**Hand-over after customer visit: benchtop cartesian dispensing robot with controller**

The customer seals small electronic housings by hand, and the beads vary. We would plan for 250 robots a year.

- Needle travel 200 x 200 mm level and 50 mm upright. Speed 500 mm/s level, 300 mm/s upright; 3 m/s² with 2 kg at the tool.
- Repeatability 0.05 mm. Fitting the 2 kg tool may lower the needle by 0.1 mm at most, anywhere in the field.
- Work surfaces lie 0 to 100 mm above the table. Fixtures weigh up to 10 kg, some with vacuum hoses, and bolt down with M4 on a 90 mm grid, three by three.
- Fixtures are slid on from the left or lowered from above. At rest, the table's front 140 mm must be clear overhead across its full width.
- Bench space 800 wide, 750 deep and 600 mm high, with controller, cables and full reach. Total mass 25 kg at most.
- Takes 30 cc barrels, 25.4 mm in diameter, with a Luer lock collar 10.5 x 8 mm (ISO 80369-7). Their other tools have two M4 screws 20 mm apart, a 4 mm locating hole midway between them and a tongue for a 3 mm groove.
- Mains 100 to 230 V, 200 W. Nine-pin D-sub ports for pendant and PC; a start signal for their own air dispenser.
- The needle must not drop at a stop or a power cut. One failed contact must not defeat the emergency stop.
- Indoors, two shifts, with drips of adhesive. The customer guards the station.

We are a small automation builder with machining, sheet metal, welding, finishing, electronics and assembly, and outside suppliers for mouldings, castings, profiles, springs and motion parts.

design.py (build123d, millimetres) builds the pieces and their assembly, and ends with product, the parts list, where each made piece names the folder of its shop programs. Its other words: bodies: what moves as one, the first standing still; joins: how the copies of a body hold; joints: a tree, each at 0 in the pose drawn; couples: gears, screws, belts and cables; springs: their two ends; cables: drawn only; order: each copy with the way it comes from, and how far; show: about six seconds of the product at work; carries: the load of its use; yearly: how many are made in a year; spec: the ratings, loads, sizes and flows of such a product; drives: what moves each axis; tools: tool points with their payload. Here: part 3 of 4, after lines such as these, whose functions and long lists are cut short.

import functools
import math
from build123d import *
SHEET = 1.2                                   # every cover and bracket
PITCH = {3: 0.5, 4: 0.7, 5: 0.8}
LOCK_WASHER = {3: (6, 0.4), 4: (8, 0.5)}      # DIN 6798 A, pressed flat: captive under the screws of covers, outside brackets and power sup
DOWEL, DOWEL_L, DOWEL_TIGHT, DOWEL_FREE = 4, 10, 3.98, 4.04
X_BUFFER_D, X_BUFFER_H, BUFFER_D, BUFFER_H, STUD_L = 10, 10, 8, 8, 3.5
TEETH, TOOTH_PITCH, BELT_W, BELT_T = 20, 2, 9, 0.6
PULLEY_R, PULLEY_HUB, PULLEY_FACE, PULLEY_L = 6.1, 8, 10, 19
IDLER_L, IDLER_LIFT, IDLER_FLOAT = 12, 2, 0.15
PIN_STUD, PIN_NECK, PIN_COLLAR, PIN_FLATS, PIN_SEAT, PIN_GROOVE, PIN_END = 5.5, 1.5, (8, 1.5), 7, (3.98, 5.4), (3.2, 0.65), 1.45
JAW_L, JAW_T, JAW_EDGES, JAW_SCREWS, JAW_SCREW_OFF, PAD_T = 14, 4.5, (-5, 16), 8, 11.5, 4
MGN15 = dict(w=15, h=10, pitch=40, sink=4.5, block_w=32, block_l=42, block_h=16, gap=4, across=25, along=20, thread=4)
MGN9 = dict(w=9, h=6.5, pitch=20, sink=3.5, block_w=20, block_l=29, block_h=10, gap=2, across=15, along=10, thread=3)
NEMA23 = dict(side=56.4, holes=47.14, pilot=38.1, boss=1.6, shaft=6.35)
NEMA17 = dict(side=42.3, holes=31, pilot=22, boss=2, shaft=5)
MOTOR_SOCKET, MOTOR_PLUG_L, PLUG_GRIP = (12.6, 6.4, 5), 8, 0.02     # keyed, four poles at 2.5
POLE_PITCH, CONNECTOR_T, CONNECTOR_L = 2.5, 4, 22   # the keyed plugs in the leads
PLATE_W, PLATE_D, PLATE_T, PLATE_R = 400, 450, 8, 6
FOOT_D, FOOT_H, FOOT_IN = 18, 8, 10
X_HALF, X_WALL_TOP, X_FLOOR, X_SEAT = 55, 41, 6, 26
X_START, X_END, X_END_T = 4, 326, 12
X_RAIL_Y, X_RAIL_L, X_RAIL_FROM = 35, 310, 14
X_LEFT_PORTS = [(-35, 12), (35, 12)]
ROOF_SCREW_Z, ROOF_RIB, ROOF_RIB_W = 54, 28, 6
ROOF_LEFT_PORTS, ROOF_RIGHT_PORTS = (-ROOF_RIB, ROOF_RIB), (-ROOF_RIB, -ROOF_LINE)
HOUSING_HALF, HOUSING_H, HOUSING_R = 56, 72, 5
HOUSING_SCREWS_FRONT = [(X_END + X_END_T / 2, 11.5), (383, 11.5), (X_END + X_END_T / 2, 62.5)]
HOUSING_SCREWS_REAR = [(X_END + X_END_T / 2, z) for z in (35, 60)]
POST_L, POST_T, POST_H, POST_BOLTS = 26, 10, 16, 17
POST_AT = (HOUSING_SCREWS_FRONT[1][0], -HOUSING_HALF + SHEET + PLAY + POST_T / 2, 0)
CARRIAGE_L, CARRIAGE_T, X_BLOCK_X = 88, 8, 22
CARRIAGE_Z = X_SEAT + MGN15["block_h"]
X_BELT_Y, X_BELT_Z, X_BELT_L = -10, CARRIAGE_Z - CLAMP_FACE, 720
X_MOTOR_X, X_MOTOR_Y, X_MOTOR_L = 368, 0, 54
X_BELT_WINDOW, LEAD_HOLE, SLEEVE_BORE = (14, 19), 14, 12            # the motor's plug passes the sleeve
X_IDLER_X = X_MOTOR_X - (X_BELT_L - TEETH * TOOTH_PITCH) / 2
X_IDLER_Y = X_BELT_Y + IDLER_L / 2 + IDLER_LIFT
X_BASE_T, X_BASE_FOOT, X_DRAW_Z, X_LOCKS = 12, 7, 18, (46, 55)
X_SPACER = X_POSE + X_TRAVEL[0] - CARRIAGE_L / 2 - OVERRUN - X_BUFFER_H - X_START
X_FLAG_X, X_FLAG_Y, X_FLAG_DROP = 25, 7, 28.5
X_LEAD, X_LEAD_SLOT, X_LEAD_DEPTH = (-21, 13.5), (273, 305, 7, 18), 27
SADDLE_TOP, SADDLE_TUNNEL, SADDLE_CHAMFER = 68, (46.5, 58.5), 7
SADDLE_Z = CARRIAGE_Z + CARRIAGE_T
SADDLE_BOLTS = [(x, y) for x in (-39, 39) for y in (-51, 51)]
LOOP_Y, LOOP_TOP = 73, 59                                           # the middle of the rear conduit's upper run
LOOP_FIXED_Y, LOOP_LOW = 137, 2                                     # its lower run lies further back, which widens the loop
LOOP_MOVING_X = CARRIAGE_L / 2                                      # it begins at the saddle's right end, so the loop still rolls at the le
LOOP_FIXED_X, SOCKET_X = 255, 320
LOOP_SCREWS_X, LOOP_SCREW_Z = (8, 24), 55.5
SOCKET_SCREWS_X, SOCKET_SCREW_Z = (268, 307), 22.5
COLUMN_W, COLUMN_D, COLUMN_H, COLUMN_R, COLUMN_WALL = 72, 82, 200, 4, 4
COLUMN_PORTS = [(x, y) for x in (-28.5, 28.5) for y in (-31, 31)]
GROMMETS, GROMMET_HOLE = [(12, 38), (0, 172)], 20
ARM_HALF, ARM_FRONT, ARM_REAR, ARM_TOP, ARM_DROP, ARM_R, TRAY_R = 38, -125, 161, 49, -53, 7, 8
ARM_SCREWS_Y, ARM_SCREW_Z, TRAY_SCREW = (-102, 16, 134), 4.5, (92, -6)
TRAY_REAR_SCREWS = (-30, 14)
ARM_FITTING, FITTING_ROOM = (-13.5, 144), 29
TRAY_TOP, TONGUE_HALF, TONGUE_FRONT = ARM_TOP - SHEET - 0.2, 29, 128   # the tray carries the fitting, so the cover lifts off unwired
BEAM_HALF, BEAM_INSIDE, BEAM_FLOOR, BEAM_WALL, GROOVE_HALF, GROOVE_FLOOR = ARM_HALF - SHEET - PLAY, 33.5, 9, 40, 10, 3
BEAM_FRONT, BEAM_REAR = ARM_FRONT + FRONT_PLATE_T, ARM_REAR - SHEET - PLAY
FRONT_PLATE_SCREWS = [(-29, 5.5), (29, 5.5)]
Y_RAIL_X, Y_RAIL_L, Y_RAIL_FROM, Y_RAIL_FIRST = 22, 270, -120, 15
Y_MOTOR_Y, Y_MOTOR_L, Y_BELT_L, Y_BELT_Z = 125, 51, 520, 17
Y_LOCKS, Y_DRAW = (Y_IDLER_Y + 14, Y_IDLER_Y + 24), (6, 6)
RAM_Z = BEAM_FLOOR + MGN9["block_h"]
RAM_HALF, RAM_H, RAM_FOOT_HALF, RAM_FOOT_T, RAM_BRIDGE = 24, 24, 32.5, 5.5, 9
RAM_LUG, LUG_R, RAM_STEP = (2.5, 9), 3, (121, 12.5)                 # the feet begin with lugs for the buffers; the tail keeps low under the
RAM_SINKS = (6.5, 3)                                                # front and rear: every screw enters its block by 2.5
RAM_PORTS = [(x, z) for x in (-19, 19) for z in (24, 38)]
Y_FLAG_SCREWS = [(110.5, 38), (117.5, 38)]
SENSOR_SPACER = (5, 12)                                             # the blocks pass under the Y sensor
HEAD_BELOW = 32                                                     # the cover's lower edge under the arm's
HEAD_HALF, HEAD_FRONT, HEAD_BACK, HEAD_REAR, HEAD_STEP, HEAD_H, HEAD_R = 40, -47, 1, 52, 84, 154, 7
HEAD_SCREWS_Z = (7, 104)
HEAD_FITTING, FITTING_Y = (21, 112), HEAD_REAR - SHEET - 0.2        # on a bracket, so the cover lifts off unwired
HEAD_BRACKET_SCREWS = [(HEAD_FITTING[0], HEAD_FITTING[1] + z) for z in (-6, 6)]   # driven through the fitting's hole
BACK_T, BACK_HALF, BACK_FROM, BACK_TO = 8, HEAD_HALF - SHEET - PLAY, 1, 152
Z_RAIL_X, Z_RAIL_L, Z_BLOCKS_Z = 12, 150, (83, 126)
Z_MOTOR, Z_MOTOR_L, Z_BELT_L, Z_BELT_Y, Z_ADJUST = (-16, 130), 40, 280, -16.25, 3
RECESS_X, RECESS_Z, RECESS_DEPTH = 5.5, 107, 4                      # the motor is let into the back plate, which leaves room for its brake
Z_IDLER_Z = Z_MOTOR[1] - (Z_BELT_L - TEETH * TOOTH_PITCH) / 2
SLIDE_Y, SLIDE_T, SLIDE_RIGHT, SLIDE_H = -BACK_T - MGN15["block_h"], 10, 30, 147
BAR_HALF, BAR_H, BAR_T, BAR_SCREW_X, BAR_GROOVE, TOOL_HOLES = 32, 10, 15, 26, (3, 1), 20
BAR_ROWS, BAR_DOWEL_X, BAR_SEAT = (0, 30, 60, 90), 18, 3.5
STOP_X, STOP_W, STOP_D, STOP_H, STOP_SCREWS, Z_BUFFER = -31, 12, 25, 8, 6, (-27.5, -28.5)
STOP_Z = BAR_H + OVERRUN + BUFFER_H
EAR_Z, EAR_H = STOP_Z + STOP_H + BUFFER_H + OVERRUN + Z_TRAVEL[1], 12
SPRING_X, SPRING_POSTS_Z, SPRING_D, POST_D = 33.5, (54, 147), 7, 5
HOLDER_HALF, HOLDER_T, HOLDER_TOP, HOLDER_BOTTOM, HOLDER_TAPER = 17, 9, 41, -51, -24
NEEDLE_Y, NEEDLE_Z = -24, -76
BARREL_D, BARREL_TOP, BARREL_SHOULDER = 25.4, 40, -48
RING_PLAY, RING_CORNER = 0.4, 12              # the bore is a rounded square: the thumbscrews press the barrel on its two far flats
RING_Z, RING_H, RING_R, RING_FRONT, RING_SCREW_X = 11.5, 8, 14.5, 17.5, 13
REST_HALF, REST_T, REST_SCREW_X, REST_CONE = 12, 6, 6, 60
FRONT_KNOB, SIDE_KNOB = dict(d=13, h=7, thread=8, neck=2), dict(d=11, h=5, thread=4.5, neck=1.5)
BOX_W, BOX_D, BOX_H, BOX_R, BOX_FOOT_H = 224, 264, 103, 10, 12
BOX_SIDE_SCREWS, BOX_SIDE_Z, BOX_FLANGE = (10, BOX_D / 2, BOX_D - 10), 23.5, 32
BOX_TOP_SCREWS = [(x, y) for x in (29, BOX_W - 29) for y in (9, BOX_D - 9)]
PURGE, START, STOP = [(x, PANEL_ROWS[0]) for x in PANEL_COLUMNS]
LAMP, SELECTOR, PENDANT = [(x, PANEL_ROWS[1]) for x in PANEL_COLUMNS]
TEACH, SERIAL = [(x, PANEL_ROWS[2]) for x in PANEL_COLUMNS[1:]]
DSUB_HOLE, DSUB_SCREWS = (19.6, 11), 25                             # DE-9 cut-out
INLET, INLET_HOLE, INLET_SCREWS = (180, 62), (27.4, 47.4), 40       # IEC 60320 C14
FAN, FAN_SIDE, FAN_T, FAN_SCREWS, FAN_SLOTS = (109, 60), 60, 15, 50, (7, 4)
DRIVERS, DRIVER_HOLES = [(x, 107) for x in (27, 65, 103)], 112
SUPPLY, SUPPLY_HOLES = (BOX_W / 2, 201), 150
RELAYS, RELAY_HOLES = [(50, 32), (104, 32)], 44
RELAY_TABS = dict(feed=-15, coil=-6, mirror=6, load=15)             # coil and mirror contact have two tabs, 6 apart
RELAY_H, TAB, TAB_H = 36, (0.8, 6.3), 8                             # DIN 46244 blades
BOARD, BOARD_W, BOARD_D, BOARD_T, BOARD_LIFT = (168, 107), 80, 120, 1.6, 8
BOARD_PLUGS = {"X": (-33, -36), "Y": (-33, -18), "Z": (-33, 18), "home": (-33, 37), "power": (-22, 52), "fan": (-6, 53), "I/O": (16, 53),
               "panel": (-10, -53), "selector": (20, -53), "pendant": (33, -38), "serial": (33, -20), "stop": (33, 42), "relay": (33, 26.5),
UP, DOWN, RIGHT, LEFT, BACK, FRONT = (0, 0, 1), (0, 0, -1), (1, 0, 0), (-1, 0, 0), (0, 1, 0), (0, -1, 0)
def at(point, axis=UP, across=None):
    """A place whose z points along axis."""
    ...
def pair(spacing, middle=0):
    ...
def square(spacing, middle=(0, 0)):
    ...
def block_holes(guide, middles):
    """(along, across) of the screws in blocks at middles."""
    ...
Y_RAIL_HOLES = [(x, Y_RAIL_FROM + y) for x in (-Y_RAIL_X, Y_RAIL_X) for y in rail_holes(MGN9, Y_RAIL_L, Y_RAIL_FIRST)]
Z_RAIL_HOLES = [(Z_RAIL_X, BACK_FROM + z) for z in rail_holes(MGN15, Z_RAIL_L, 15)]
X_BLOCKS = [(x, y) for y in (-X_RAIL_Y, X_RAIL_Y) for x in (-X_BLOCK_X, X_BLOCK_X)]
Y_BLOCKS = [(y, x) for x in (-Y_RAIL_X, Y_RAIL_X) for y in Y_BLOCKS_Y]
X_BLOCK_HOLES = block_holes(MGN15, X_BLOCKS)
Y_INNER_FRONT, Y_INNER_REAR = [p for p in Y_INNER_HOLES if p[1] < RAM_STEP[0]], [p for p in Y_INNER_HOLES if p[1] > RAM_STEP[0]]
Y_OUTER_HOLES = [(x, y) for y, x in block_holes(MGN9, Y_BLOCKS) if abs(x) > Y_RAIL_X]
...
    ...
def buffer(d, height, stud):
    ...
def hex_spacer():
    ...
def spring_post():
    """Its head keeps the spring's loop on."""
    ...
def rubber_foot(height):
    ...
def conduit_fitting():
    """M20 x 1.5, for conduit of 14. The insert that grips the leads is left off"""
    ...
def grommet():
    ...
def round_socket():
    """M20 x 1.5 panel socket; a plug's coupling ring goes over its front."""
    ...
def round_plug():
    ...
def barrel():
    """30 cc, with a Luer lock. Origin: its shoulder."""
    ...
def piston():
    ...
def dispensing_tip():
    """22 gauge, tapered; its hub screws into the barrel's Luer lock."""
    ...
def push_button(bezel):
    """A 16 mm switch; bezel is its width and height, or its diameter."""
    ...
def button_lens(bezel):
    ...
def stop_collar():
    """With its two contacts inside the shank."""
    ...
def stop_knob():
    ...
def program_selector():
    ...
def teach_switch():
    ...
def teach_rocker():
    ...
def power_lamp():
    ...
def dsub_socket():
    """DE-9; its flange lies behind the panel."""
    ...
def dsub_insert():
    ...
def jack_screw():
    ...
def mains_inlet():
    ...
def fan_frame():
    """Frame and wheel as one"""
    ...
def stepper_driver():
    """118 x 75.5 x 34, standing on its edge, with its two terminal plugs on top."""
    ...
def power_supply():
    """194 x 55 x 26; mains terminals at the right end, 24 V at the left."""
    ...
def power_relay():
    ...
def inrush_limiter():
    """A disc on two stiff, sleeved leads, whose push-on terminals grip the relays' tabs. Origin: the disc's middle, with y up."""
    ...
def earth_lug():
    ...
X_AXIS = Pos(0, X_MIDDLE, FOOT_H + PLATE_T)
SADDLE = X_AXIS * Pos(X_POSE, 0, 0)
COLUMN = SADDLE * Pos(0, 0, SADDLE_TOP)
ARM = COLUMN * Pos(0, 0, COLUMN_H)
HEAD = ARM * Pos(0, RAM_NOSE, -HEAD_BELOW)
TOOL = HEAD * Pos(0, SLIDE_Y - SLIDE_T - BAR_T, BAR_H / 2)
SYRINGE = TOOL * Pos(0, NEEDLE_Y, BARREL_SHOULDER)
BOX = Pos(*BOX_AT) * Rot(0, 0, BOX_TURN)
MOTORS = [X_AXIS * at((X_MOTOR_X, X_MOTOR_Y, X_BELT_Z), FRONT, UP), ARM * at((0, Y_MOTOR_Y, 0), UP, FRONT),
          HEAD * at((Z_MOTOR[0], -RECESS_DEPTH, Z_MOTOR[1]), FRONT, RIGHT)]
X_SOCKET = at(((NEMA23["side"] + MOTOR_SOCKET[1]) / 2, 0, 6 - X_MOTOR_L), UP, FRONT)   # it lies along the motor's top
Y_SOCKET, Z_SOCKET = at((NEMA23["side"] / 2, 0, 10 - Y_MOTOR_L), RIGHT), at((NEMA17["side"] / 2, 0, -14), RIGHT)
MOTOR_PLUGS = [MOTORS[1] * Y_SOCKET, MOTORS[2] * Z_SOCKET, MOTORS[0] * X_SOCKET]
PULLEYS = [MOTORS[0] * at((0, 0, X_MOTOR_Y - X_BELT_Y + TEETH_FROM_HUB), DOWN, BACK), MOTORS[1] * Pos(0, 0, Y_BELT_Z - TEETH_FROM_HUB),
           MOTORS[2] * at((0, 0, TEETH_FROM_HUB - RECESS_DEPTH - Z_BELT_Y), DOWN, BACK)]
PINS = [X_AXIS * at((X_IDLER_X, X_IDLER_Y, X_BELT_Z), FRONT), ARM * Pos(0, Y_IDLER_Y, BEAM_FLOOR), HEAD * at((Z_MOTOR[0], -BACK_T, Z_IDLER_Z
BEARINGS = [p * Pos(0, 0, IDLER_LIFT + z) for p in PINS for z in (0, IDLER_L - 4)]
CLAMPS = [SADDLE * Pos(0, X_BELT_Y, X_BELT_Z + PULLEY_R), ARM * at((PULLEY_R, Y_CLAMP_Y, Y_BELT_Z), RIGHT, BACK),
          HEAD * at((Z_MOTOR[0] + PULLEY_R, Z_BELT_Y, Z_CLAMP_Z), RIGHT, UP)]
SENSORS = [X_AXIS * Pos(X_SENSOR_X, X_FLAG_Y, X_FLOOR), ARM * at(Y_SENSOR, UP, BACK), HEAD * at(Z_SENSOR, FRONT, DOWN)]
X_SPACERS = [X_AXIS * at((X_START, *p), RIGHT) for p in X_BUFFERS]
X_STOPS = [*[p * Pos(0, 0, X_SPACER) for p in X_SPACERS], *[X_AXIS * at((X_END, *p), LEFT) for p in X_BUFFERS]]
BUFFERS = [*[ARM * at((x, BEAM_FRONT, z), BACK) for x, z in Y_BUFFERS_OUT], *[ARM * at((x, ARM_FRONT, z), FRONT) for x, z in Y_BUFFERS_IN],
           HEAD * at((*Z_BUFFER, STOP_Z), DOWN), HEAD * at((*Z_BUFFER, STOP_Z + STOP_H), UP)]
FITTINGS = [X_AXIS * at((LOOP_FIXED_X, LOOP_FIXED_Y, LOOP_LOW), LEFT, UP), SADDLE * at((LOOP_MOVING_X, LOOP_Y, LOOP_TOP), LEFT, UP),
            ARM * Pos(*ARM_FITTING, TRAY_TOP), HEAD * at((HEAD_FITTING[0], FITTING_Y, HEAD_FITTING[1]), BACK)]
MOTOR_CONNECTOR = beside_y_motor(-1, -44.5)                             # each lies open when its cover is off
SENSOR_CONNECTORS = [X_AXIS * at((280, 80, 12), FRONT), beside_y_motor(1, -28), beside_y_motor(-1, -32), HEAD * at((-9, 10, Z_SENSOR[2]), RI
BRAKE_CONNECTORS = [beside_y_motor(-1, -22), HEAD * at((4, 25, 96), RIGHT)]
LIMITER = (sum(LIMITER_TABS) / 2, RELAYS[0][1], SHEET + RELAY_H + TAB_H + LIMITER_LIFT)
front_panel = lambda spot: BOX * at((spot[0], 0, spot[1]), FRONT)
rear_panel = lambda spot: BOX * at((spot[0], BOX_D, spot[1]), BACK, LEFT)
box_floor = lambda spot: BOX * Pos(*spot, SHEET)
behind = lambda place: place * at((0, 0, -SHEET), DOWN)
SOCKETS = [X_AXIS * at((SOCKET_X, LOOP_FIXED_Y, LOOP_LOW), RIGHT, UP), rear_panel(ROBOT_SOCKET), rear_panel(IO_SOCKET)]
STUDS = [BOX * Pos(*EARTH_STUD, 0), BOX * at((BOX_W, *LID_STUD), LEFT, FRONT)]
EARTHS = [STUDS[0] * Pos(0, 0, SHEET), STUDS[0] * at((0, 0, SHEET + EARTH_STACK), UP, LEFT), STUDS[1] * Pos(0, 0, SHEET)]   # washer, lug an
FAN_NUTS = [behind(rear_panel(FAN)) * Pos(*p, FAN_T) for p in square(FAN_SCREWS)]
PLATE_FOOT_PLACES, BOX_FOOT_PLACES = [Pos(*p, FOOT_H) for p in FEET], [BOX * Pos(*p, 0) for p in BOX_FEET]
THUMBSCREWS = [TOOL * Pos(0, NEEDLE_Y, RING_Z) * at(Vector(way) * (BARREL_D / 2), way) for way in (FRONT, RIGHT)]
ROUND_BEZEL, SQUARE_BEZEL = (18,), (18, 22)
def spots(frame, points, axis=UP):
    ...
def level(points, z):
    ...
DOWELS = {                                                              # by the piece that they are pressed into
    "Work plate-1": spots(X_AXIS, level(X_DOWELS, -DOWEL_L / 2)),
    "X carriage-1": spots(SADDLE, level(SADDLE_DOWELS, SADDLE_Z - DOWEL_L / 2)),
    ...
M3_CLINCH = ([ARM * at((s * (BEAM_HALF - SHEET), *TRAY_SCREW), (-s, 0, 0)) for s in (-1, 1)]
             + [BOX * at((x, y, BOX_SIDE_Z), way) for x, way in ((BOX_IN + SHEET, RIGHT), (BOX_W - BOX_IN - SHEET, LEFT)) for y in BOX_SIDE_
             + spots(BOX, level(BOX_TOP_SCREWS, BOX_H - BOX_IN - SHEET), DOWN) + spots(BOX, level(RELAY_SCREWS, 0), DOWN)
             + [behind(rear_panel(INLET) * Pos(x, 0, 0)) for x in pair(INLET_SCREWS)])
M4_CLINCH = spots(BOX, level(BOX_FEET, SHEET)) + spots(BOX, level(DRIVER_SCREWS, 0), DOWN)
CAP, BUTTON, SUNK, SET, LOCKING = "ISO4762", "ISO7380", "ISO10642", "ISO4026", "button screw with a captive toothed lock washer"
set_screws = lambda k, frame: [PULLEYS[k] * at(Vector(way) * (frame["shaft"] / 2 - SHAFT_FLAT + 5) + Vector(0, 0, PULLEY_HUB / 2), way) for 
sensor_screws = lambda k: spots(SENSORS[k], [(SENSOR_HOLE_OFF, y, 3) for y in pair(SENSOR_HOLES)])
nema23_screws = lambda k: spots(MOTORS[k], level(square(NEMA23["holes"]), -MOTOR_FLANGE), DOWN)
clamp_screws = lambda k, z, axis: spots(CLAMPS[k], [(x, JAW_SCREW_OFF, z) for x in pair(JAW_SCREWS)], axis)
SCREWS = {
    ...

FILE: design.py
    "X end cap": ("base", (SUNK, 4, 12), spots(X_AXIS, [(0, *p) for p in X_LEFT_PORTS], LEFT)),
    "X draw": ("base", (SUNK, 4, 20), spots(X_AXIS, [(0, X_BASE_Y, X_DRAW_Z)], LEFT)),
    "X locks": ("base", (CAP, 4, 12), spots(X_AXIS, [(x, X_BASE_Y, 0) for x in X_LOCKS], DOWN)),
    "X sensor": ("base", (CAP, 3, 8), sensor_screws(0)),
    "roof left": ("base", (SUNK, 3, 10), spots(X_AXIS, [(0, y, ROOF_SCREW_Z) for y in ROOF_LEFT_PORTS], LEFT)),
    "roof right": ("base", (CAP, 3, 14), spots(X_AXIS, [(X_END + X_END_T - 3.5, y, ROOF_SCREW_Z) for y in ROOF_RIGHT_PORTS], RIGHT)),
    "cover post": ("base", (CAP, 4, 22), spots(X_AXIS * Pos(*POST_AT), [(x, 0, POST_H) for x in pair(POST_BOLTS)])),
    "X cover": ("base", (LOCKING, 3, 6), spots(X_AXIS, [(x, -HOUSING_HALF, z) for x, z in HOUSING_SCREWS_FRONT], FRONT)
                + spots(X_AXIS, [(x, HOUSING_HALF, z) for x, z in HOUSING_SCREWS_REAR], BACK)),
    "socket bracket": ("base", (LOCKING, 4, 8), spots(X_AXIS, [(x, X_HALF + SHEET, SOCKET_SCREW_Z) for x in SOCKET_SCREWS_X], BACK)),
    "X flag": ("column", (BUTTON, 3, 6), spots(SADDLE, level(X_FLAG_HOLES, CARRIAGE_Z - SHEET), DOWN)),
    "X blocks": ("column", (CAP, 3, 8), spots(SADDLE, level(X_BLOCK_HOLES, SADDLE_Z - 3.5))),
    "X clamp": ("column", (CAP, 3, 12), clamp_screws(0, PAD_T + CARRIAGE_T - 3.5, UP)),
    "column foot": ("column", (CAP, 5, 20), spots(SADDLE, level(COLUMN_PORTS, SADDLE_TUNNEL[1] + 5.3), DOWN)),
    "saddle": ("column", (CAP, 4, 12), spots(SADDLE, level(SADDLE_BOLTS, SADDLE_Z + 6))),
    "loop bracket": ("column", (LOCKING, 4, 8), spots(SADDLE, [(x, HOUSING_HALF + SHEET, LOOP_SCREW_Z) for x in LOOP_SCREWS_X], BACK)),
    "column top": ("column", (CAP, 5, 20), spots(ARM, level(COLUMN_PORTS, BEAM_FLOOR - 5.3))),
    "Y rails": ("column", (CAP, 3, 10), spots(ARM, level(Y_RAIL_HOLES, BEAM_FLOOR + MGN9["h"] - MGN9["sink"]))),
    "Y motor": ("column", (CAP, 4, 12), nema23_screws(1)),
    "Y pulley": ("Y rotor", (SET, 3, 5), set_screws(1, NEMA23)),
    "Y locks": ("column", (BUTTON, 3, 8), spots(ARM, [(0, y, 0) for y in Y_LOCKS], DOWN)),
    "Y sensor": ("column", (CAP, 3, 20), sensor_screws(1)),
    "Y front plate": ("column", (SUNK, 4, 12), spots(ARM, [(x, ARM_FRONT, z) for x, z in FRONT_PLATE_SCREWS], FRONT)),
    "Y draw": ("column", (SUNK, 3, 12), spots(ARM, [(Y_DRAW[0], ARM_FRONT, Y_DRAW[1])], FRONT)),
    "tray": ("column", (LOCKING, 3, 6), spots(ARM, [(x, ARM_REAR, ARM_SCREW_Z) for x in TRAY_REAR_SCREWS], BACK)),
    "arm cover": ("column", (LOCKING, 3, 6), [ARM * at((side[0] * ARM_HALF, *p), side) for side in (LEFT, RIGHT) for p in [*level([(y,) for y in ARM_SCREWS_Y], ARM_SCREW_Z), TRAY_SCREW]]),
    "Y front blocks": ("head", (CAP, 3, 20), spots(ARM, level(Y_INNER_FRONT, RAM_Z + RAM_H - RAM_SINKS[0]))),
    "Y rear blocks": ("head", (CAP, 3, 12), spots(ARM, level(Y_INNER_REAR, RAM_Z + RAM_STEP[1] - RAM_SINKS[1]))),
    "Y clamp": ("head", (CAP, 3, 20), clamp_screws(1, RAM_HALF - 3 - PULLEY_R, UP)),
    "Y outer blocks": ("head", (CAP, 3, 8), spots(ARM, level(Y_OUTER_HOLES, RAM_Z + RAM_FOOT_T))),
    "Y flag": ("head", (BUTTON, 3, 6), spots(ARM, [(RAM_HALF + SHEET, *p) for p in Y_FLAG_SCREWS], RIGHT)),
    "Z stop": ("head", (BUTTON, 3, 16), spots(HEAD, [(x, 0, STOP_Z + STOP_H / 2) for x in pair(STOP_SCREWS, STOP_X)], BACK)),
    "back plate": ("head", (CAP, 5, 16), spots(HEAD, [(x, 5.3 - BACK_T, z + HEAD_BELOW) for x, z in RAM_PORTS], FRONT)),
    "Z rail": ("head", (CAP, 3, 12), spots(HEAD, [(x, MGN15["sink"] - MGN15["h"] - BACK_T, z) for x, z in Z_RAIL_HOLES], FRONT)),
    "Z motor": ("head", (CAP, 3, 8), spots(MOTORS[2], level(square(NEMA17["holes"]), BACK_T - RECESS_DEPTH))),
    "Z pulley": ("Z rotor", (SET, 3, 5), set_screws(2, NEMA17)),
    "Z sensor": ("head", (CAP, 3, 8), sensor_screws(2)),
    "head bracket": ("head", (BUTTON, 3, 6), spots(HEAD, [(x, SHEET, z) for x, z in HEAD_BRACKET_SCREWS], BACK)),
    "head cover": ("head", (LOCKING, 3, 6), [HEAD * at((side[0] * HEAD_HALF, -BACK_T / 2, z), side) for side in (LEFT, RIGHT) for z in HEAD_SCREWS_Z]),
    "Z blocks": ("slide", (CAP, 3, 10), spots(HEAD, [(x, SLIDE_Y - SLIDE_T + 3.5, z) for x, z in Z_BLOCK_HOLES], FRONT)),
    "Z clamp": ("slide", (CAP, 3, 16), clamp_screws(2, -JAW_T, DOWN)),
    "Z flag": ("slide", (BUTTON, 3, 6), spots(HEAD, [(EAR_X - SHEET, *p) for p in Z_FLAG_HOLES], LEFT)),
    "tool bar": ("slide", (CAP, 4, 12), spots(TOOL, [(x, BAR_T - BAR_SEAT, 0) for x in (-BAR_SCREW_X, BAR_SCREW_X)], FRONT)),
    "holder ring": ("slide", (CAP, 3, 10), spots(TOOL, [(x, -3.5, RING_Z) for x in (-RING_SCREW_X, RING_SCREW_X)], BACK)),
    "holder rest": ("slide", (CAP, 3, 10), spots(TOOL, [(x, -HOLDER_T / 2, HOLDER_BOTTOM - REST_T + 3.3) for x in (-REST_SCREW_X, REST_SCREW_X)], DOWN)),
    "holder": ("slide", (CAP, 4, 12), spots(TOOL, [(x, 4.5 - HOLDER_T, 0) for x in pair(TOOL_HOLES)], FRONT)),
    "box feet": ("base", (BUTTON, 4, 8), [p * at((0, 0, -4), DOWN) for p in BOX_FOOT_PLACES]),
    "supply": ("base", (LOCKING, 3, 6), spots(BOX, level(SUPPLY_SCREWS, 0), DOWN)),
    "drivers": ("base", (CAP, 4, 8), spots(BOX, level(DRIVER_SCREWS, SHEET + 3))),
    "relay": ("base", (BUTTON, 3, 6), spots(BOX, level(RELAY_SCREWS, SHEET + 2))),
    "board": ("base", (BUTTON, 3, 6), spots(BOX, level(BOARD_POSTS, BOARD_LIFT + BOARD_T))),
    "fan": ("base", (BUTTON, 3, 22), spots(rear_panel(FAN), level(square(FAN_SCREWS), 0))),
    "inlet": ("base", (BUTTON, 3, 8), spots(rear_panel(INLET), [(x, 0, 3) for x in pair(INLET_SCREWS)])),
    "lid": ("base", (LOCKING, 3, 6), [BOX * at((x, y, BOX_SIDE_Z), side) for x, side in ((0, LEFT), (BOX_W, RIGHT)) for y in BOX_SIDE_SCREWS]
            + spots(BOX, level(BOX_TOP_SCREWS, BOX_H))),
}


def screws(*kind):
    """All copies of one kind of screw, in the table's order."""
    piece = lock_washer_screw(*kind[1:]) if kind[0] == LOCKING else screw(*kind)
    return [place * piece for _, listed, places in SCREWS.values() if listed == kind for place in places]


def copies(places, piece):
    return [place * piece for place in places]


if __name__ == "__main__":
    assembly = Compound(children=[
        Pos(0, 0, FOOT_H) * make_work_plate(),  # Work plate-1
        *copies(PLATE_FOOT_PLACES, rubber_foot(FOOT_H)),  # Rubber foot
        *copies(sum(DOWELS.values(), []), pin(DOWEL, DOWEL_L)),  # Dowel
        X_AXIS * make_x_body(),  # X body-1
        X_AXIS * make_x_roof(),  # X roof-1
        X_AXIS * make_x_end_cap(),  # X end cap-1
        X_AXIS * Pos(X_END, 0, 0) * make_x_end_plate(),  # X end plate-1
        X_AXIS * Pos(X_MOTOR_X, X_MOTOR_Y, X_BELT_Z) * make_x_motor_bracket(),  # X motor bracket-1
        X_AXIS * Pos(*POST_AT) * make_cover_post(),  # Cover post-1
        X_AXIS * Pos(X_END, 0, 0) * make_x_motor_cover(),  # X motor cover-1

        X_AXIS * Pos(PLATE_W, 0, 0) * make_x_cover_end(),  # X cover end-1
        X_AXIS * Pos(X_IDLER_X, X_IDLER_Y, X_FLOOR) * make_x_idler_base(),  # X idler base-1
        X_AXIS * Pos(LOOP_FIXED_X, X_HALF, 0) * make_socket_bracket(),  # Socket bracket-1
        X_AXIS * at((X_END + X_END_T, *X_LEAD), LEFT) * ring(LEAD_HOLE, SLEEVE_BORE, 0, X_END_T),  # Cable sleeve-1
        *copies(X_SPACERS, hex_spacer()),  # Buffer spacer
        *copies(X_STOPS, buffer(X_BUFFER_D, X_BUFFER_H, 4)),  # X buffer
        *copies(spots(X_AXIS, [(X_RAIL_FROM, y, X_SEAT) for y in (-X_RAIL_Y, X_RAIL_Y)]), guide_rail(MGN15, X_RAIL_L, 15)),  # X rail
        *copies(spots(SADDLE, level(X_BLOCKS, X_SEAT)), guide_block(MGN15)),  # X block
        MOTORS[0] * stepper_case(NEMA23, X_MOTOR_L, X_SOCKET),  # X motor-1
        MOTORS[0] * stepper_rotor(NEMA23, X_MOTOR_L),  # X motor rotor-1
        X_AXIS * at((X_MOTOR_X, X_BELT_Y, X_BELT_Z), FRONT, LEFT) * belt(X_BELT_L),  # X belt-1
        SADDLE * Pos(0, 0, CARRIAGE_Z) * make_x_carriage(),  # X carriage-1
        SADDLE * Pos(X_FLAG_X, X_FLAG_Y, CARRIAGE_Z) * make_x_flag(),  # X flag-1
        SADDLE * Pos(0, 0, SADDLE_Z) * make_saddle(),  # Saddle-1
        SADDLE * Pos(LOOP_MOVING_X, HOUSING_HALF, LOOP_TOP) * make_loop_bracket(),  # Loop bracket-1

        COLUMN * make_column(),  # Column-1
        *copies(spots(COLUMN, [(x, COLUMN_D / 2, z) for x, z in GROMMETS], BACK), grommet()),  # Grommet
        ARM * make_y_beam(),  # Y beam-1
        ARM * Pos(0, BEAM_FRONT, 0) * make_y_front_plate(),  # Y front plate-1
        PINS[1] * make_y_idler_base(),  # Y idler base-1
        *copies([ARM * at((x, Y_RAIL_FROM, BEAM_FLOOR), UP, BACK) for x in (-Y_RAIL_X, Y_RAIL_X)], guide_rail(MGN9, Y_RAIL_L, Y_RAIL_FIRST)),  # Y rail
        *copies([ARM * at((x, y, BEAM_FLOOR), UP, BACK) for y, x in Y_BLOCKS], guide_block(MGN9)),  # Y block
        MOTORS[1] * stepper_case(NEMA23, Y_MOTOR_L, Y_SOCKET),  # Y motor-1
        MOTORS[1] * stepper_rotor(NEMA23, Y_MOTOR_L),  # Y motor rotor-1
        ARM * at((0, Y_MOTOR_Y, Y_BELT_Z), UP, FRONT) * belt(Y_BELT_L),  # Y belt-1
        ARM * Pos(0, 0, RAM_Z) * make_y_ram(),  # Y ram-1
        ARM * Pos(RAM_HALF, 0, 0) * make_y_flag(),  # Y flag-1
        *copies(spots(ARM, level(Y_SENSOR_HOLES, BEAM_FLOOR)), ring(SENSOR_SPACER[0], 3.2, 0, SENSOR_SPACER[1])),  # Sensor spacer
        ARM * make_arm_tray(),  # Arm tray-1
        ARM * make_arm_cover(),  # Arm cover-1

        HEAD * make_z_back_plate(),  # Z back plate-1
        HEAD * at((Z_RAIL_X, -BACK_T, BACK_FROM), FRONT, UP) * guide_rail(MGN15, Z_RAIL_L, 15),  # Z rail-1
        *copies([HEAD * at((Z_RAIL_X, -BACK_T, z), FRONT, UP) for z in Z_BLOCKS_Z], guide_block(MGN15)),  # Z block
        MOTORS[2] * stepper_case(NEMA17, Z_MOTOR_L, Z_SOCKET, rear_shaft=True),  # Z motor-1
        MOTORS[2] * stepper_rotor(NEMA17, Z_MOTOR_L, rear_shaft=True),  # Z motor rotor-1
        MOTORS[2] * Pos(0, 0, -Z_MOTOR_L) * motor_brake(),  # Z brake-1
        HEAD * at((Z_MOTOR[0], Z_BELT_Y, Z_MOTOR[1]), FRONT, DOWN) * belt(Z_BELT_L),  # Z belt-1
        HEAD * Pos(STOP_X, -BACK_T, STOP_Z) * make_z_stop(),  # Z stop-1
        HEAD * Pos(0, SLIDE_Y, 0) * make_z_slide(),  # Z slide-1
        HEAD * Pos(EAR_X, 0, EAR_Z) * make_z_flag(),  # Z flag-1
        *copies([HEAD * at((SPRING_X, SLIDE_Y, SPRING_POSTS_Z[0]), BACK), HEAD * at((SPRING_X, -BACK_T, SPRING_POSTS_Z[1]), FRONT)], spring_post()),  # Spring post
        HEAD * Pos(SPRING_X, (SLIDE_Y - BACK_T) / 2, SPRING_POSTS_Z[0] + POST_D / 2) * make_balance_spring(),  # Balance spring-1
        HEAD * make_head_bracket(),  # Head bracket-1
        HEAD * make_head_cover(),  # Head cover-1
        HEAD * make_head_cap(),  # Head cap-1
        TOOL * make_tool_bar(),  # Tool bar-1
        TOOL * make_holder_plate(),  # Holder plate-1
        TOOL * Pos(0, NEEDLE_Y, RING_Z) * make_holder_ring(),  # Holder ring-1
        TOOL * Pos(0, NEEDLE_Y, HOLDER_BOTTOM) * make_holder_rest(),  # Holder rest-1
        THUMBSCREWS[0] * make_front_thumbscrew(),  # Front thumbscrew-1
        THUMBSCREWS[1] * make_side_thumbscrew(),  # Side thumbscrew-1
        SYRINGE * barrel(),  # Syringe barrel-1
        SYRINGE * Pos(0, 0, 2.5) * piston(),  # Syringe piston-1
        SYRINGE * dispensing_tip(),  # Dispensing tip-1

        *copies(PULLEYS[:2], pulley(NEMA23["shaft"])),  # Pulley
        PULLEYS[2] * pulley(NEMA17["shaft"]),  # Z pulley-1
        *copies(PINS, make_idler_pin()),  # Idler pin
        *copies([p * Pos(0, 0, IDLER_LIFT) for p in PINS], idler()),  # Idler
        *copies(BEARINGS, ring(5.6, 4, 0, 4)),  # Bearing inner ring
        *copies(BEARINGS, ring(9, 5.7, 0, 4)),  # Bearing outer ring
        *copies([p * Pos(0, 0, IDLER_LIFT) for p in PINS], ring(5.5, 4.1, 4, IDLER_L - 4)),  # Bearing spacer
        *copies([p * Pos(0, 0, IDLER_LIFT + IDLER_L + IDLER_FLOAT + 0.03) for p in PINS], e_clip()),  # E-clip
        CLAMPS[2] * make_belt_jaw(),  # Belt jaw-1
        *copies(CLAMPS[1::-1], make_y_belt_jaw()),  # Y belt jaw
        *copies(CLAMPS, make_belt_pad()),  # Belt pad
        *copies(MOTOR_PLUGS, motor_plug()),  # Motor plug
        *copies(SENSORS, photo_sensor()),  # Home sensor
        MOTOR_CONNECTOR * line_connector(4),  # Motor connector-1
        *copies(SENSOR_CONNECTORS, line_connector(3)),  # Sensor connector
        *copies(BRAKE_CONNECTORS, line_connector(2)),  # Brake connector
        *copies(BUFFERS, buffer(BUFFER_D, BUFFER_H, 3)),  # Buffer
        *copies(FITTINGS, conduit_fitting()),  # Conduit fitting
        *copies(SOCKETS[:2], round_socket()),  # Round socket
        SOCKETS[2] * round_socket(),  # IO socket-1
        *copies(SOCKETS[:2], round_plug()),  # Round plug
        *copies(map(behind, FITTINGS + SOCKETS), nut(24, 20, 5)),  # Locknut M20

        BOX * make_box_chassis(),  # Box chassis-1
        *copies(BOX_FOOT_PLACES, rubber_foot(BOX_FOOT_H)),  # Box foot
        BOX * make_box_lid(),  # Box lid-1
        BOX * Pos(*BOARD, BOARD_LIFT) * make_motion_board(),  # Motion board-1
        *copies(spots(BOX, level(BOARD_POSTS, 0)), ring(4.2, 3, 0, BOARD_LIFT)),  # Standoff
        *copies(M3_CLINCH, clinch_nut(3)),  # Clinch nut M3
        *copies(M4_CLINCH, clinch_nut(4)),  # Clinch nut M4
        *copies(map(box_floor, DRIVERS), stepper_driver()),  # Stepper driver
        box_floor(SUPPLY) * power_supply(),  # Power supply-1
        *copies(map(box_floor, RELAYS), power_relay()),  # Stop relay
        BOX * at(LIMITER, FRONT) * inrush_limiter(),  # Inrush limiter-1
        *copies(STUDS, pin(4, 12)),  # Earth stud
        *copies(EARTHS, ring(8, 4.3, 0, 0.5)),  # Toothed washer
        *copies([p * Pos(0, 0, 0.5) for p in EARTHS], earth_lug()),  # Earth lug
        *copies([p * Pos(0, 0, 1.3) for p in EARTHS], nut(7, 4, 3.2)),  # Earth nut
        rear_panel(INLET) * mains_inlet(),  # Mains inlet-1
        behind(rear_panel(FAN)) * fan_frame(),  # Fan-1
        *copies(FAN_NUTS, locking_nut()),  # Fan nut
        front_panel(PURGE) * push_button(ROUND_BEZEL),  # Purge button-1
        front_panel(PURGE) * button_lens(ROUND_BEZEL),  # Purge lens-1
        front_panel(START) * push_button(SQUARE_BEZEL),  # Start button-1
        front_panel(START) * button_lens(SQUARE_BEZEL),  # Start lens-1
        *copies([behind(front_panel(p)) for p in (PURGE, START)], nut(19, 16, 4)),  # Button nut
        front_panel(STOP) * stop_collar(),  # Stop button-1
        front_panel(STOP) * stop_knob(),  # Stop knob-1
        behind(front_panel(STOP)) * ring(27, 22, 0, 5),  # Stop nut-1
        front_panel(LAMP) * power_lamp(),  # Power lamp-1
        front_panel(SELECTOR) * program_selector(),  # Program selector-1
        front_panel(TEACH) * teach_switch(),  # Teach switch-1
        front_panel(TEACH) * teach_rocker(),  # Teach rocker-1
        *copies(map(front_panel, (PENDANT, SERIAL)), dsub_socket()),  # D-sub socket
        *copies(map(front_panel, (PENDANT, SERIAL)), dsub_insert()),  # D-sub insert
        *copies([front_panel(p) * Pos(x, 0, 0) for p in (PENDANT, SERIAL) for x in pair(DSUB_SCREWS)], jack_screw()),  # Jack screw

        *screws(CAP, 3, 8),  # Cap screw M3x8
        *screws(CAP, 3, 10),  # Cap screw M3x10
        *screws(CAP, 3, 12),  # Cap screw M3x12
        *screws(CAP, 3, 14),  # Cap screw M3x14
        *screws(CAP, 3, 16),  # Cap screw M3x16
        *screws(CAP, 3, 20),  # Cap screw M3x20
        *screws(CAP, 4, 8),  # Cap screw M4x8
        *screws(CAP, 4, 12),  # Cap screw M4x12
        *screws(CAP, 4, 16),  # Cap screw M4x16
        *screws(CAP, 4, 22),  # Cap screw M4x22
        *screws(CAP, 5, 12),  # Cap screw M5x12
        *screws(CAP, 5, 16),  # Cap screw M5x16
        *screws(CAP, 5, 20),  # Cap screw M5x20
        *screws(BUTTON, 3, 6),  # Button screw M3x6
        *screws(BUTTON, 3, 8),  # Button screw M3x8
        *screws(BUTTON, 3, 16),  # Button screw M3x16
        *screws(BUTTON, 3, 22),  # Button screw M3x22
        *screws(BUTTON, 4, 8),  # Button screw M4x8
        *screws(BUTTON, 4, 10),  # Button screw M4x10
        *screws(LOCKING, 3, 6),  # Lock washer screw M3x6
        *screws(LOCKING, 4, 8),  # Lock washer screw M4x8
        *screws(SUNK, 3, 10),  # Countersunk screw M3x10
        *screws(SUNK, 3, 12),  # Countersunk screw M3x12
        *screws(SUNK, 4, 12),  # Countersunk screw M4x12
        *screws(SUNK, 4, 20),  # Countersunk screw M4x20
        *screws(SET, 3, 5),  # Set screw M3x5
    ])


# ================================================================ the product
def some(name, *numbers):
    return [f"{name}-{n}" for n in numbers]


def first(name, count):
    return some(name, *range(1, count + 1))


def screw_name(standard, d, length):
    return {CAP: "Cap", BUTTON: "Button", SUNK: "Countersunk", SET: "Set", LOCKING: "Lock washer"}[standard] + f" screw M{d}x{length}"


def screw_copies(use):
    _, kind, places = SCREWS[use]
    earlier = list(SCREWS)[:list(SCREWS).index(use)]
    start = sum(len(SCREWS[other][2]) for other in earlier if SCREWS[other][1] == kind)
    return some(screw_name(*kind), *range(start + 1, start + len(places) + 1))


def dowels_in(*seats):
    pressed_into = [seat for seat, places in DOWELS.items() for _ in places]
    return [f"Dowel-{n}" for n, seat in enumerate(pressed_into, 1) if seat in seats]


def screws_on(body):
    return [name for use, (owner, _, _) in SCREWS.items() if owner == body for name in screw_copies(use)]


def spot(frame, point=(0, 0, 0)):
    return [round(v, 3) for v in (frame * Pos(*point)).position]


def heading(frame, way=UP):
    return [round(v, 5) for v in ((frame * Pos(*way)).position - frame.position).normalized()]


def put(names, way, travel=60, frame=Pos()):
    return {"put": [names] if isinstance(names, str) else names, "from": heading(frame, way), "travel": travel}


def along_axes(names, places, travel):
    """Steps that bring each copy in along its own z; those that come the same way share a step."""
    ways = [heading(p) for p in places]
    return [put([n for n, w in zip(names, ways) if w == way], way, travel) for k, way in enumerate(ways) if way not in ways[:k]]


def drive_in(*uses):
    return [step for use in uses for step in along_axes(screw_copies(use), SCREWS[use][2], SCREWS[use][1][2] + 14)]


def rail_screws(use, covered, blocks, shift):
    """First the screws that lie open; then, with the blocks pushed along the rail, those that they covered."""
    step, = drive_in(use)
    under = [name for name, hidden in zip(step["put"], covered) if hidden]
    return [{**step, "put": [name for name in step["put"] if name not in under]}, {**step, "put": under, "aside": {name: shift for name in blocks}}]


def under_the_lips(names, places):
    """Nuts that lie at the box's front and rear wall come in over its middle."""
    move = lambda way, length: [round(length * v, 3) for v in heading(BOX, way)]
    return [{"put": [name], "path": [[10 * v for v in heading(place)], move(BACK if (BOX.inverse() * place).position.Y < BOX_D / 2 else FRONT, 25), move(UP, BOX_H)]}
            for name, place in zip(names, places)]


def aside(name, start, steps):
    return {"group": name, "steps": [{"put": start if isinstance(start, list) else [start]}, *steps]}


def thread(male, d, start, end, pitch=None):
    return {"male": male, "d": d, "pitch": pitch or PITCH[d], "from": list(start), "to": list(end)}


def taps(d, points, depth):
    return [thread(False, d, p, (p[0], p[1], p[2] + depth)) for p in points]


def made(material, finish, *threads):
    return {"material": material, "finish": finish, **({"threads": list(threads)} if threads else {})}


def bought(name, finish, material, grams, *threads):
    return {"bought": name, "finish": finish, "material": material, "grams": grams, **({"threads": list(threads)} if threads else {})}


PLATE, PROFILE, STEEL = "aluminium 6061-T6", "aluminium 6063-T6", "steel DC01"
WHITE, DARK, OLIVE = "#d3dde2 paint", "#46524f paint", "#5b6957 paint"
BLACK, BRIGHT = "#16191a anodised aluminium", "#b0bcc0 anodised aluminium"
MADE = {
    "Work plate": made(PLATE, "#6b7a78 anodised aluminium"),
    "X body": made(PROFILE, BRIGHT), "X roof": made(PROFILE, BRIGHT), "Column": made(PROFILE, BRIGHT), "Y beam": made(PROFILE, BRIGHT), "Y ram": made(PROFILE, BRIGHT),
    "X end cap": made("aluminium 5052-H32", OLIVE), "X end plate": made(PLATE, DARK), "Y front plate": made("aluminium 5052-H32", BLACK),
    **{name: made(PLATE, BRIGHT) for name in ("X motor bracket", "Cover post", "X carriage", "Saddle", "Z slide", "Z stop", "Tool bar", "Belt jaw", "Y belt jaw", "Belt pad")},
    "X idler base": made(PLATE, BRIGHT, thread(False, 4, (0, 0, X_BELT_Z - X_FLOOR), (0, X_BASE_T, X_BELT_Z - X_FLOOR))),
    "Y idler base": made(PLATE, BRIGHT, *taps(4, [(0, 0, 0)], GROOVE_FLOOR - BEAM_FLOOR)),
    "Z back plate": made(PLATE, BRIGHT, thread(False, 4, (Z_MOTOR[0], -BACK_T, Z_IDLER_Z), (Z_MOTOR[0], 0, Z_IDLER_Z))),
    "Holder plate": made(PLATE, BLACK), "Holder rest": made(PLATE, BLACK),
    "Holder ring": made(PLATE, BLACK, thread(False, 4, (0, -RING_FRONT, 0), (0, -BARREL_D / 2 - RING_PLAY, 0)), thread(False, 4, (HOLDER_HALF, 0, 0), (BARREL_D / 2 + RING_PLAY, 0, 0))),
    **{name: made(STEEL, DARK) for name in ("X motor cover", "X cover end")},
    **{name: made(STEEL, WHITE) for name in ("Arm cover", "Arm tray", "Head cover", "Head cap", "Box chassis", "Box lid")},
    **{name: made(STEEL, "zinc steel") for name in ("X flag", "Y flag", "Z flag", "Loop bracket", "Socket bracket")},
    "Idler pin": made("alloy steel 42CrMo4", "blackened steel", thread(True, 4, (0, 0, -PIN_NECK), (0, 0, -PIN_STUD))),
    **{f"{side} thumbscrew": made("brass C360", "#8a7428 brass", thread(True, 4, (0, 0, 0), (0, 0, knob["thread"]))) for side, knob in (("Front", FRONT_KNOB), ("Side", SIDE_KNOB))},
    "Balance spring": made("spring steel", "steel"), "Motion board": made("FR4", "green"), "Head bracket": made(STEEL, "zinc steel"),
}

X_GUIDE, Y_GUIDE, Z_GUIDE = [f"linear guide {size}, preload Z1, rail {length}" for size, length in (("MGN15C", X_RAIL_L), ("MGN9C", Y_RAIL_L), ("MGN15C", Z_RAIL_L))]
X_STEPPER, Y_STEPPER = "stepper motor NEMA 23 x 54, 1.2 N m, 2.8 A, radial load 170 N", "stepper motor NEMA 23 x 51, 0.9 N m, 2.8 A, radial load 170 N"
Z_STEPPER = "high-torque stepper motor NEMA 17 x 40, 0.55 N m, 1.7 A, radial load 100 N, with power-off brake 0.32 N m, 24 V 5 W"
PURGE_SWITCH, START_SWITCH = "push button 16 mm, round, amber, 24 V", "push button 16 mm, rectangular, green, 24 V"
STOP_SWITCH, TEACH_SWITCH, DSUB = "emergency stop button 22 mm, 2 NC, 24 V 6 A", "rocker switch 15 x 15, 24 V", "D-sub socket DE-9"
block_taps = lambda guide: taps(3, level(block_holes(guide, [(0, 0)]), guide["block_h"]), -guide["thread"])
pulley_taps = lambda frame: [thread(False, 3, Vector(way) * 8 + Vector(0, 0, PULLEY_HUB / 2), Vector(way) * (frame["shaft"] / 2) + Vector(0, 0, PULLEY_HUB / 2)) for way in (RIGHT, BACK)]
BOUGHT = {
    "X rail": bought(X_GUIDE, "blackened steel", "steel", 325), "X block": bought(X_GUIDE, "blackened steel", "steel", 59, *block_taps(MGN15)),
    "Y rail": bought(Y_GUIDE, "steel", "steel", 102), "Y block": bought(Y_GUIDE, "steel", "steel", 16, *block_taps(MGN9)),
    "Z rail": bought(Z_GUIDE, "steel", "steel", 158), "Z block": bought(Z_GUIDE, "steel", "steel", 59, *block_taps(MGN15)),
    "X motor": bought(X_STEPPER, "black paint", "steel", 560), "X motor rotor": bought(X_STEPPER, "steel", "steel", 140),
    "Y motor": bought(Y_STEPPER, "black paint", "steel", 500), "Y motor rotor": bought(Y_STEPPER, "steel", "steel", 120),
    "Z motor": bought(Z_STEPPER, "black paint", "steel", 250, *taps(3, level(square(NEMA17["holes"]), 0), -5.5)), "Z motor rotor": bought(Z_STEPPER, "steel", "steel", 55),
    "Z brake": bought(Z_STEPPER, "zinc steel", "steel", 100),
    "Pulley": bought("timing pulley GT2, 20 teeth, bore 6.35", "aluminium", "aluminium", 7, *pulley_taps(NEMA23)),
    "Z pulley": bought("timing pulley GT2, 20 teeth, bore 5", "aluminium", "aluminium", 8, *pulley_taps(NEMA17)),
    "Idler": bought("idler pulley GT2, 20 teeth, bore 9", "aluminium", "aluminium", 3),
    **{f"{axis} belt": bought(f"timing belt GT2 {length} x {BELT_W}, endless", "black rubber", "rubber", round(length / 70))
       for axis, length in zip("XYZ", (X_BELT_L, Y_BELT_L, Z_BELT_L))},
    "Bearing inner ring": {"bought": "BEARING 684"}, "Bearing outer ring": {"bought": "BEARING 684"},
    "Bearing spacer": bought("spacer sleeve 4.1 x 5.5 x 4", "steel", "steel", 0.3),
    "E-clip": {"bought": "DIN6799 3.2"}, "Dowel": {"bought": "ISO2338 4x10"},
    "Motor plug": bought("keyed crimp plug, 4 poles, 3 A", "white plastic", "PA6", 0.5),
    **{f"{use} connector": bought(f"keyed line plug and socket, {poles} poles, 3 A", "black plastic", "PA6", poles / 2) for use, poles in (("Motor", 4), ("Sensor", 3), ("Brake", 2))},
    "Home sensor": bought("slotted photo sensor 5 to 24 V, NPN, with a short lead", "black plastic", "PBT", 4),
    "Sensor spacer": bought("spacer sleeve 3.2 x 5 x 12", "nickel", "brass", 1),
    "Buffer": bought("polyurethane buffer 8 x 8, 90 Shore A, on an M3 stud", "black rubber", "rubber", 1, thread(True, 3, (0, 0, 0), (0, 0, -STUD_L))),
    "X buffer": bought("polyurethane buffer 10 x 10, 90 Shore A, on an M4 stud", "black rubber", "rubber", 2, thread(True, 4, (0, 0, 0), (0, 0, -STUD_L))),
    "Buffer spacer": bought("hexagon spacer M4 x 15, male and female", "steel", "steel", 4, thread(True, 4, (0, 0, 0), (0, 0, -STUD_L)), *taps(4, [(0, 0, X_SPACER)], -6)),
    "Spring post": bought("spring anchor post M4", "steel", "steel", 2, thread(True, 4, (0, 0, 0), (0, 0, -6))),
    "Rubber foot": bought("screw-on rubber foot 18 x 8, with a steel washer", "black rubber", "rubber", 2),
    "Box foot": bought("screw-on rubber foot 18 x 12, with a steel washer", "black rubber", "rubber", 3),
    "Grommet": bought("rubber grommet for a hole of 20", "black rubber", "rubber", 2),
    "Cable sleeve": bought("rubber cable sleeve 12 x 14", "black rubber", "rubber", 1),
    "Conduit fitting": bought("conduit fitting M20 x 1.5 with strain relief for the leads", "black plastic", "PA6", 11, thread(True, 20, (0, 0, 0), (0, 0, -6.5), 1.5)),
    "Locknut M20": bought("locknut M20 x 1.5", "black plastic", "PA6", 2, thread(False, 20, (0, 0, 0), (0, 0, 5), 1.5)),
    "Round socket": bought("round panel socket, 19 crimp contacts, 3 A", "nickel", "brass", 20, thread(True, 20, (0, 0, 0), (0, 0, -7), 1.5), thread(True, 18, (0, 0, 2), (0, 0, 10), 1)),
    "IO socket": bought("round panel socket, 12 poles, bayonet", "nickel", "brass", 20, thread(True, 20, (0, 0, 0), (0, 0, -7), 1.5)),
    "Round plug": bought("round cable plug, 19 poles, 3 A", "nickel", "brass", 35, thread(False, 18, (0, 0, 3), (0, 0, 10), 1)),
    "Syringe barrel": bought("dispensing barrel 30 cc, Luer lock", "#a9c2d2 plastic", "PP", 11),
    "Syringe piston": bought("barrel piston 30 cc", "white plastic", "HDPE", 2),
    "Dispensing tip": bought("tapered dispensing tip, 22 gauge, Luer lock", "#2a2fb4 plastic", "HDPE", 0.4),
    "Standoff": {"bought": "STANDOFF M3x8"}, "Clinch nut M3": {"bought": "CLINCH M3"}, "Clinch nut M4": {"bought": "CLINCH M4"},
    "Earth stud": {"bought": "STUD M4x12"}, "Earth nut": {"bought": "ISO4032 M4"}, "Earth lug": bought("ring terminal M4", "tin", "copper", 1),
    "Toothed washer": bought("toothed lock washer DIN 6798 A4", "zinc steel", "spring steel", 0.1),
    "Stepper driver": bought("microstep driver 20 to 50 V, 4.2 A", "black paint", "aluminium", 230),
    "Power supply": bought("power supply 100 to 230 V, 24 V 200 W", "aluminium", "aluminium", 470, *taps(3, [(x - SUPPLY[0], y - SUPPLY[1], 0) for x, y in SUPPLY_SCREWS], 6)),
    "Stop relay": bought("force-guided relay EN 61810-3, coil 24 V, 1 NO and 1 NC, 8 A", "black plastic", "PBT", 55),
    "Inrush limiter": bought("NTC inrush limiter 0.7 ohm, 8 A, with sleeved leads and push-on terminals", "black plastic", "PBT", 3),
    "Mains inlet": bought("IEC C14 mains inlet 230 V with switch and fuse 3.15 A", "black plastic", "PA6", 30),
    "Fan": bought("fan 60 x 15, 24 V 2 W", "black plastic", "PBT", 35), "Fan nut": {"bought": "ISO10511 M3"},
    "Purge button": bought(PURGE_SWITCH, "black plastic", "PA6", 8, thread(True, 16, (0, 0, 0), (0, 0, -12), 1)), "Purge lens": bought(PURGE_SWITCH, "#c4621c plastic", "PC", 1),
    "Start button": bought(START_SWITCH, "black plastic", "PA6", 9, thread(True, 16, (0, 0, 0), (0, 0, -12), 1)), "Start lens": bought(START_SWITCH, "#35b01c plastic", "PC", 2),
    "Button nut": bought("panel nut M16 x 1", "black plastic", "PA6", 1, thread(False, 16, (0, 0, 0), (0, 0, 4), 1)),
    "Stop button": bought(STOP_SWITCH, "#e09a14 plastic", "PA6", 30, thread(True, 22, (0, 0, 0), (0, 0, -10), 1)), "Stop knob": bought(STOP_SWITCH, "#a01420 plastic", "PC", 7),
    "Stop nut": bought("panel nut M22 x 1", "black plastic", "PA6", 2, thread(False, 22, (0, 0, 0), (0, 0, 5), 1)),
    "Power lamp": bought("snap-in panel LED 24 V", "#5a2020 plastic", "PC", 1),
    "Program selector": bought("push-wheel switch, two BCD digits", "black plastic", "ABS", 10),
    "Teach switch": bought(TEACH_SWITCH, "black plastic", "PA6", 3), "Teach rocker": bought(TEACH_SWITCH, "#8c2a22 plastic", "PA6", 1),
    "D-sub socket": bought(DSUB, "nickel", "steel", 5, *taps(3, [(x, 0, -SHEET) for x in pair(DSUB_SCREWS)], -4)), "D-sub insert": bought(DSUB, "#1c2a48 plastic", "PBT", 1),
    "Jack screw": bought("D-sub jack screw M3", "nickel", "brass", 1, thread(True, 3, (0, 0, 0), (0, 0, -5))),
    **{screw_name(*kind): {"bought": "{} M{}x{}".format(*kind), "finish": {SUNK: OLIVE, BUTTON: "#566264 steel"}.get(kind[0], "blackened steel")}
       for _, kind, _ in SCREWS.values() if kind[0] != LOCKING},
    **{screw_name(LOCKING, d, length): bought(f"{LOCKING}, M{d}x{length}", "#566264 steel", "steel", grams, thread(True, d, (0, 0, 0), (0, 0, LOCK_WASHER[d][1] - length)))
       for d, length, grams in ((3, 6, 0.6), (4, 8, 1.4))},
}


def route(body, frame, *stations):
    """Stations (point, direction) of a cable, in a frame."""
    return [[body, spot(frame, point), heading(frame, way)] for point, way in stations]


def cable(d, finish, *parts):
    return {"d": d, "finish": finish, "through": [station for part in parts for station in part]}


def in_lane(lane, across, *stations):
    """Stations of one lead of a bundle. lane is its place in the bundle: along across."""
    across = Vector(across).normalized()
    return [(Vector(point) + across * lane[0] + Vector(way).normalized().cross(across) * lane[1], way) for point, way in stations]


def rear_loop(lane=(0, 0)):
    """Through the rear conduit, which rolls in a plane that leans back."""
    across = Vector(RIGHT).cross(Vector(0, LOOP_Y - LOOP_FIXED_Y, LOOP_TOP - LOOP_LOW))
    return (route("base", X_AXIS, *in_lane(lane, across, ((LOOP_FIXED_X - 21, LOOP_FIXED_Y, LOOP_LOW), LEFT)))
            + route("column", SADDLE, *in_lane(lane, across, ((-45, 140, -8.5), (-1, -0.1, 0)), ((-84.5, 123.5, 17.5), (-0.36, -0.45, 1)), ((-43.5, LOOP_Y, LOOP_TOP), (1, -0.16, -0.13)),
                                               ((LOOP_MOVING_X - 21, LOOP_Y, LOOP_TOP), RIGHT))))


def upper_loop(side=0):
    x, y = ARM_FITTING
    return (route("column", ARM, ((x + side, y, TRAY_TOP + 21), UP), ((-12 + side, 169, 122), (0, 0.6, 0.8)), ((-8 + side, 208, 190), UP), ((-2 + side, 163, 228), FRONT))
            + route("head", HEAD, ((8 + side, 198, 231), (0.07, -0.8, -0.6)), ((20 + side, 122, 145), (0.04, -0.68, -0.73)), ((HEAD_FITTING[0] + side, FITTING_Y + 21, HEAD_FITTING[1]), FRONT)))

def up_the_column(lane):
    """From the robot's socket through the rear conduit and the column into the arm."""
    (low_x, low_z), (high_x, high_z), wall = *GROMMETS, COLUMN_D / 2
    return (route("base", X_AXIS, *in_lane(lane, DOWN, ((SOCKET_X - 16, LOOP_FIXED_Y, LOOP_LOW), LEFT))) + rear_loop(lane)
            + route("column", SADDLE, *in_lane(lane, DOWN, ((LOOP_MOVING_X + 9, LOOP_Y, LOOP_TOP), RIGHT)), *in_lane(lane, RIGHT, ((LOOP_MOVING_X + 27, LOOP_Y + 4, LOOP_TOP + 18), UP)))
            + route("column", COLUMN, *in_lane(lane, RIGHT, ((low_x, wall + 3, low_z), FRONT), ((low_x, wall - 7, low_z), FRONT), ((low_x, 16, low_z + 18), UP),
                                               ((high_x, 16, high_z - 18), UP), ((high_x, wall - 7, high_z), BACK), ((high_x, wall + 3, high_z), BACK))))


def into(body, connector, way=1):
    """A lead's last stations, at the plug of a line connector."""
    return route(body, connector, *[((0, 0, -way * z), (0, 0, way)) for z in (20, CONNECTOR_L / 2)])


def out_of(body, connector, way=1):
    return route(body, connector, ((0, 0, way * CONNECTOR_L / 2), (0, 0, way)))


def into_the_head(connector, side, *climb):
    """A Z lead: from its connector beside the Y motor, up behind the beam and through the upper conduit."""
    return (out_of("column", connector) + route("column", ARM, *climb, ((ARM_FITTING[0] + side, ARM_FITTING[1], TRAY_TOP - 6.5), UP))
            + upper_loop(side) + route("head", HEAD, ((HEAD_FITTING[0] + side, FITTING_Y - 6.5, HEAD_FITTING[1]), FRONT)))


def plug(name, shift=0):
    x, y = BOARD_PLUGS[name]
    return ((BOARD[0] + x + shift, BOARD[1] + y, BOARD_LIFT + BOARD_T), UP)


def box_wire(d, finish, *stations):
    return cable(d, finish, route("base", BOX, *stations))


def twin_wire(*stations):
    """Lead and return: side by side from their plug, one over the other where they run across the box."""
    apart = {UP: (1, 0, 0), LEFT: (0, 0, 2), DOWN: (-3, 0, 0)}

    def beside(side):
        return [(Vector(point) + Vector(apart.get(way, (2, 0, 0))) * side, way) for point, way in stations]

    return [box_wire(1.2, RED, *beside(-1)), box_wire(1.2, "black plastic", *beside(1))]


def relay_tab(k, name, shift=0):
    return (RELAYS[k][0] + RELAY_TABS[name] + shift, RELAYS[k][1], SHEET + RELAY_H + TAB_H)


def panel_back(place, depth):
    return ((place[0], depth, place[1]), FRONT)


MOTOR_LEAD, SENSOR_LEAD, BRAKE_LEAD, CONDUIT, WIRE = 3.6, 2, 2, 14, 2
LANES = {"Y motor": (1.9, 1), "Z motor": (-1.9, 1), "Y sensor": (2.3, -2), "Z sensor": (0, -1.6), "Z brake": (-2.3, -2)}   # a bundle of 8 in the conduit's bore of 10
GREY, RED, BLUE, BROWN, EARTH, CORD = "grey plastic", "red plastic", "blue plastic", "brown plastic", "#7fb020 plastic", "black rubber"
DRIVER_TOP, SUPPLY_TOP = SHEET + 80, SHEET + 18
AC_X, DC_X = SUPPLY[0] + 89, SUPPLY[0] - 89
INLET_BACK, SOCKET_BACK = BOX_D - 24, BOX_D - 16
LUGS = [spot(BOX.inverse() * place, (11, 0, 4)) for place in EARTHS]
BEHIND_MOTOR = ARM_REAR - SHEET - 3.3

#   230 V, 1.1 A: inlet with switch and fuse -> power supply (L, N); earth from the inlet to the chassis stud, and on to the supply and the lid.
#   24 V logic, 0.9 A: power supply -> motion board; the board feeds fan, relay coils, brake and outputs, and makes 5 V, 0.3 A, for itself, the home sensors and the drivers' inputs.
#   24 V motors, 4 A: power supply -> stop relay 1 -> inrush limiter, on its own two leads -> stop relay 2 -> three drivers -> power supply.
#   Stop, in two channels: one closed contact of the button feeds the coil of relay 1, the other returns the coil of relay 2, and either relay cuts the motors.
#     The board reads both contacts and the relays' mirror contacts. It closes the relays at start, and only if all four have opened and closed as they should.
#     The first contact also holds the common return of the brake and of the four outputs at the I/O socket, one of which starts the dispenser; diodes bar every way back into it.
#   Z brake, 24 V, 0.2 A: board plug "brake" -> the link -> 2 x 0.25 mm2. It grips at a stop, when the rail sinks under 20 V, and until the Z motor holds.
#   X, Y motors (2 A, 2.8 peak) and Z motor (1.7 A, 2.4 peak): own driver -> rear socket -> 19-core link -> robot's socket -> 4 x 0.5 mm2 to each motor's plug.
#   X, Y, Z home sensors: board input "home" -> the same link -> 3 x 0.14 mm2 to each. No encoders. The link has 12 motor, 5 sensor and 2 brake cores.
#   Start, purge, teach, lamp: board plug "panel"; selector, pendant and serial port: plugs of their own.
# The robot's leads are twisted single cores for continuous flexing, without sheaths: 1.5 across for motors and 1 for the rest. They fill a quarter of the rear conduit.
# Two looms are made on the bench with their conduits and fittings, and meet at three connectors beside the Y motor; their plugs pass the fittings' holes, the grommets and the sleeve.
CABLES = [
    cable(CONDUIT, CORD, upper_loop()),
    cable(CONDUIT, CORD, rear_loop()),
    cable(10, GREY, route("base", SOCKETS[1], ((0, 0, 40), UP)), route("base", Pos(), ((478, 470, 5.1), (-0.3, 1, 0)), ((412, 532, 8), LEFT)), route("base", SOCKETS[0], ((0, 0, 40), DOWN))),   # the link
    cable(MOTOR_LEAD, GREY, route("base", X_AXIS, ((SOCKET_X - 16, LOOP_FIXED_Y - 4, LOOP_LOW + 3), LEFT), ((290, 118, 8), FRONT), ((290, 45, 10), FRONT), ((290, -6, 8), FRONT),
                                  ((305, X_LEAD[0], 10), RIGHT), ((X_END + X_END_T, *X_LEAD), RIGHT), ((351, -34, 22), (0, -0.7, 0.7)), ((X_MOTOR_X - 4, -40, 46), (0.3, 0, 1)),
                                  ((X_MOTOR_X, -18, 65), BACK), ((X_MOTOR_X, 4, 65), BACK)), route("base", MOTOR_PLUGS[2], ((0, 0, MOTOR_PLUG_L), DOWN))),
    cable(SENSOR_LEAD, GREY, route("base", X_AXIS, ((SOCKET_X - 16, LOOP_FIXED_Y, LOOP_LOW + 5), LEFT), ((280, 116, 12), FRONT)), into("base", SENSOR_CONNECTORS[0])),
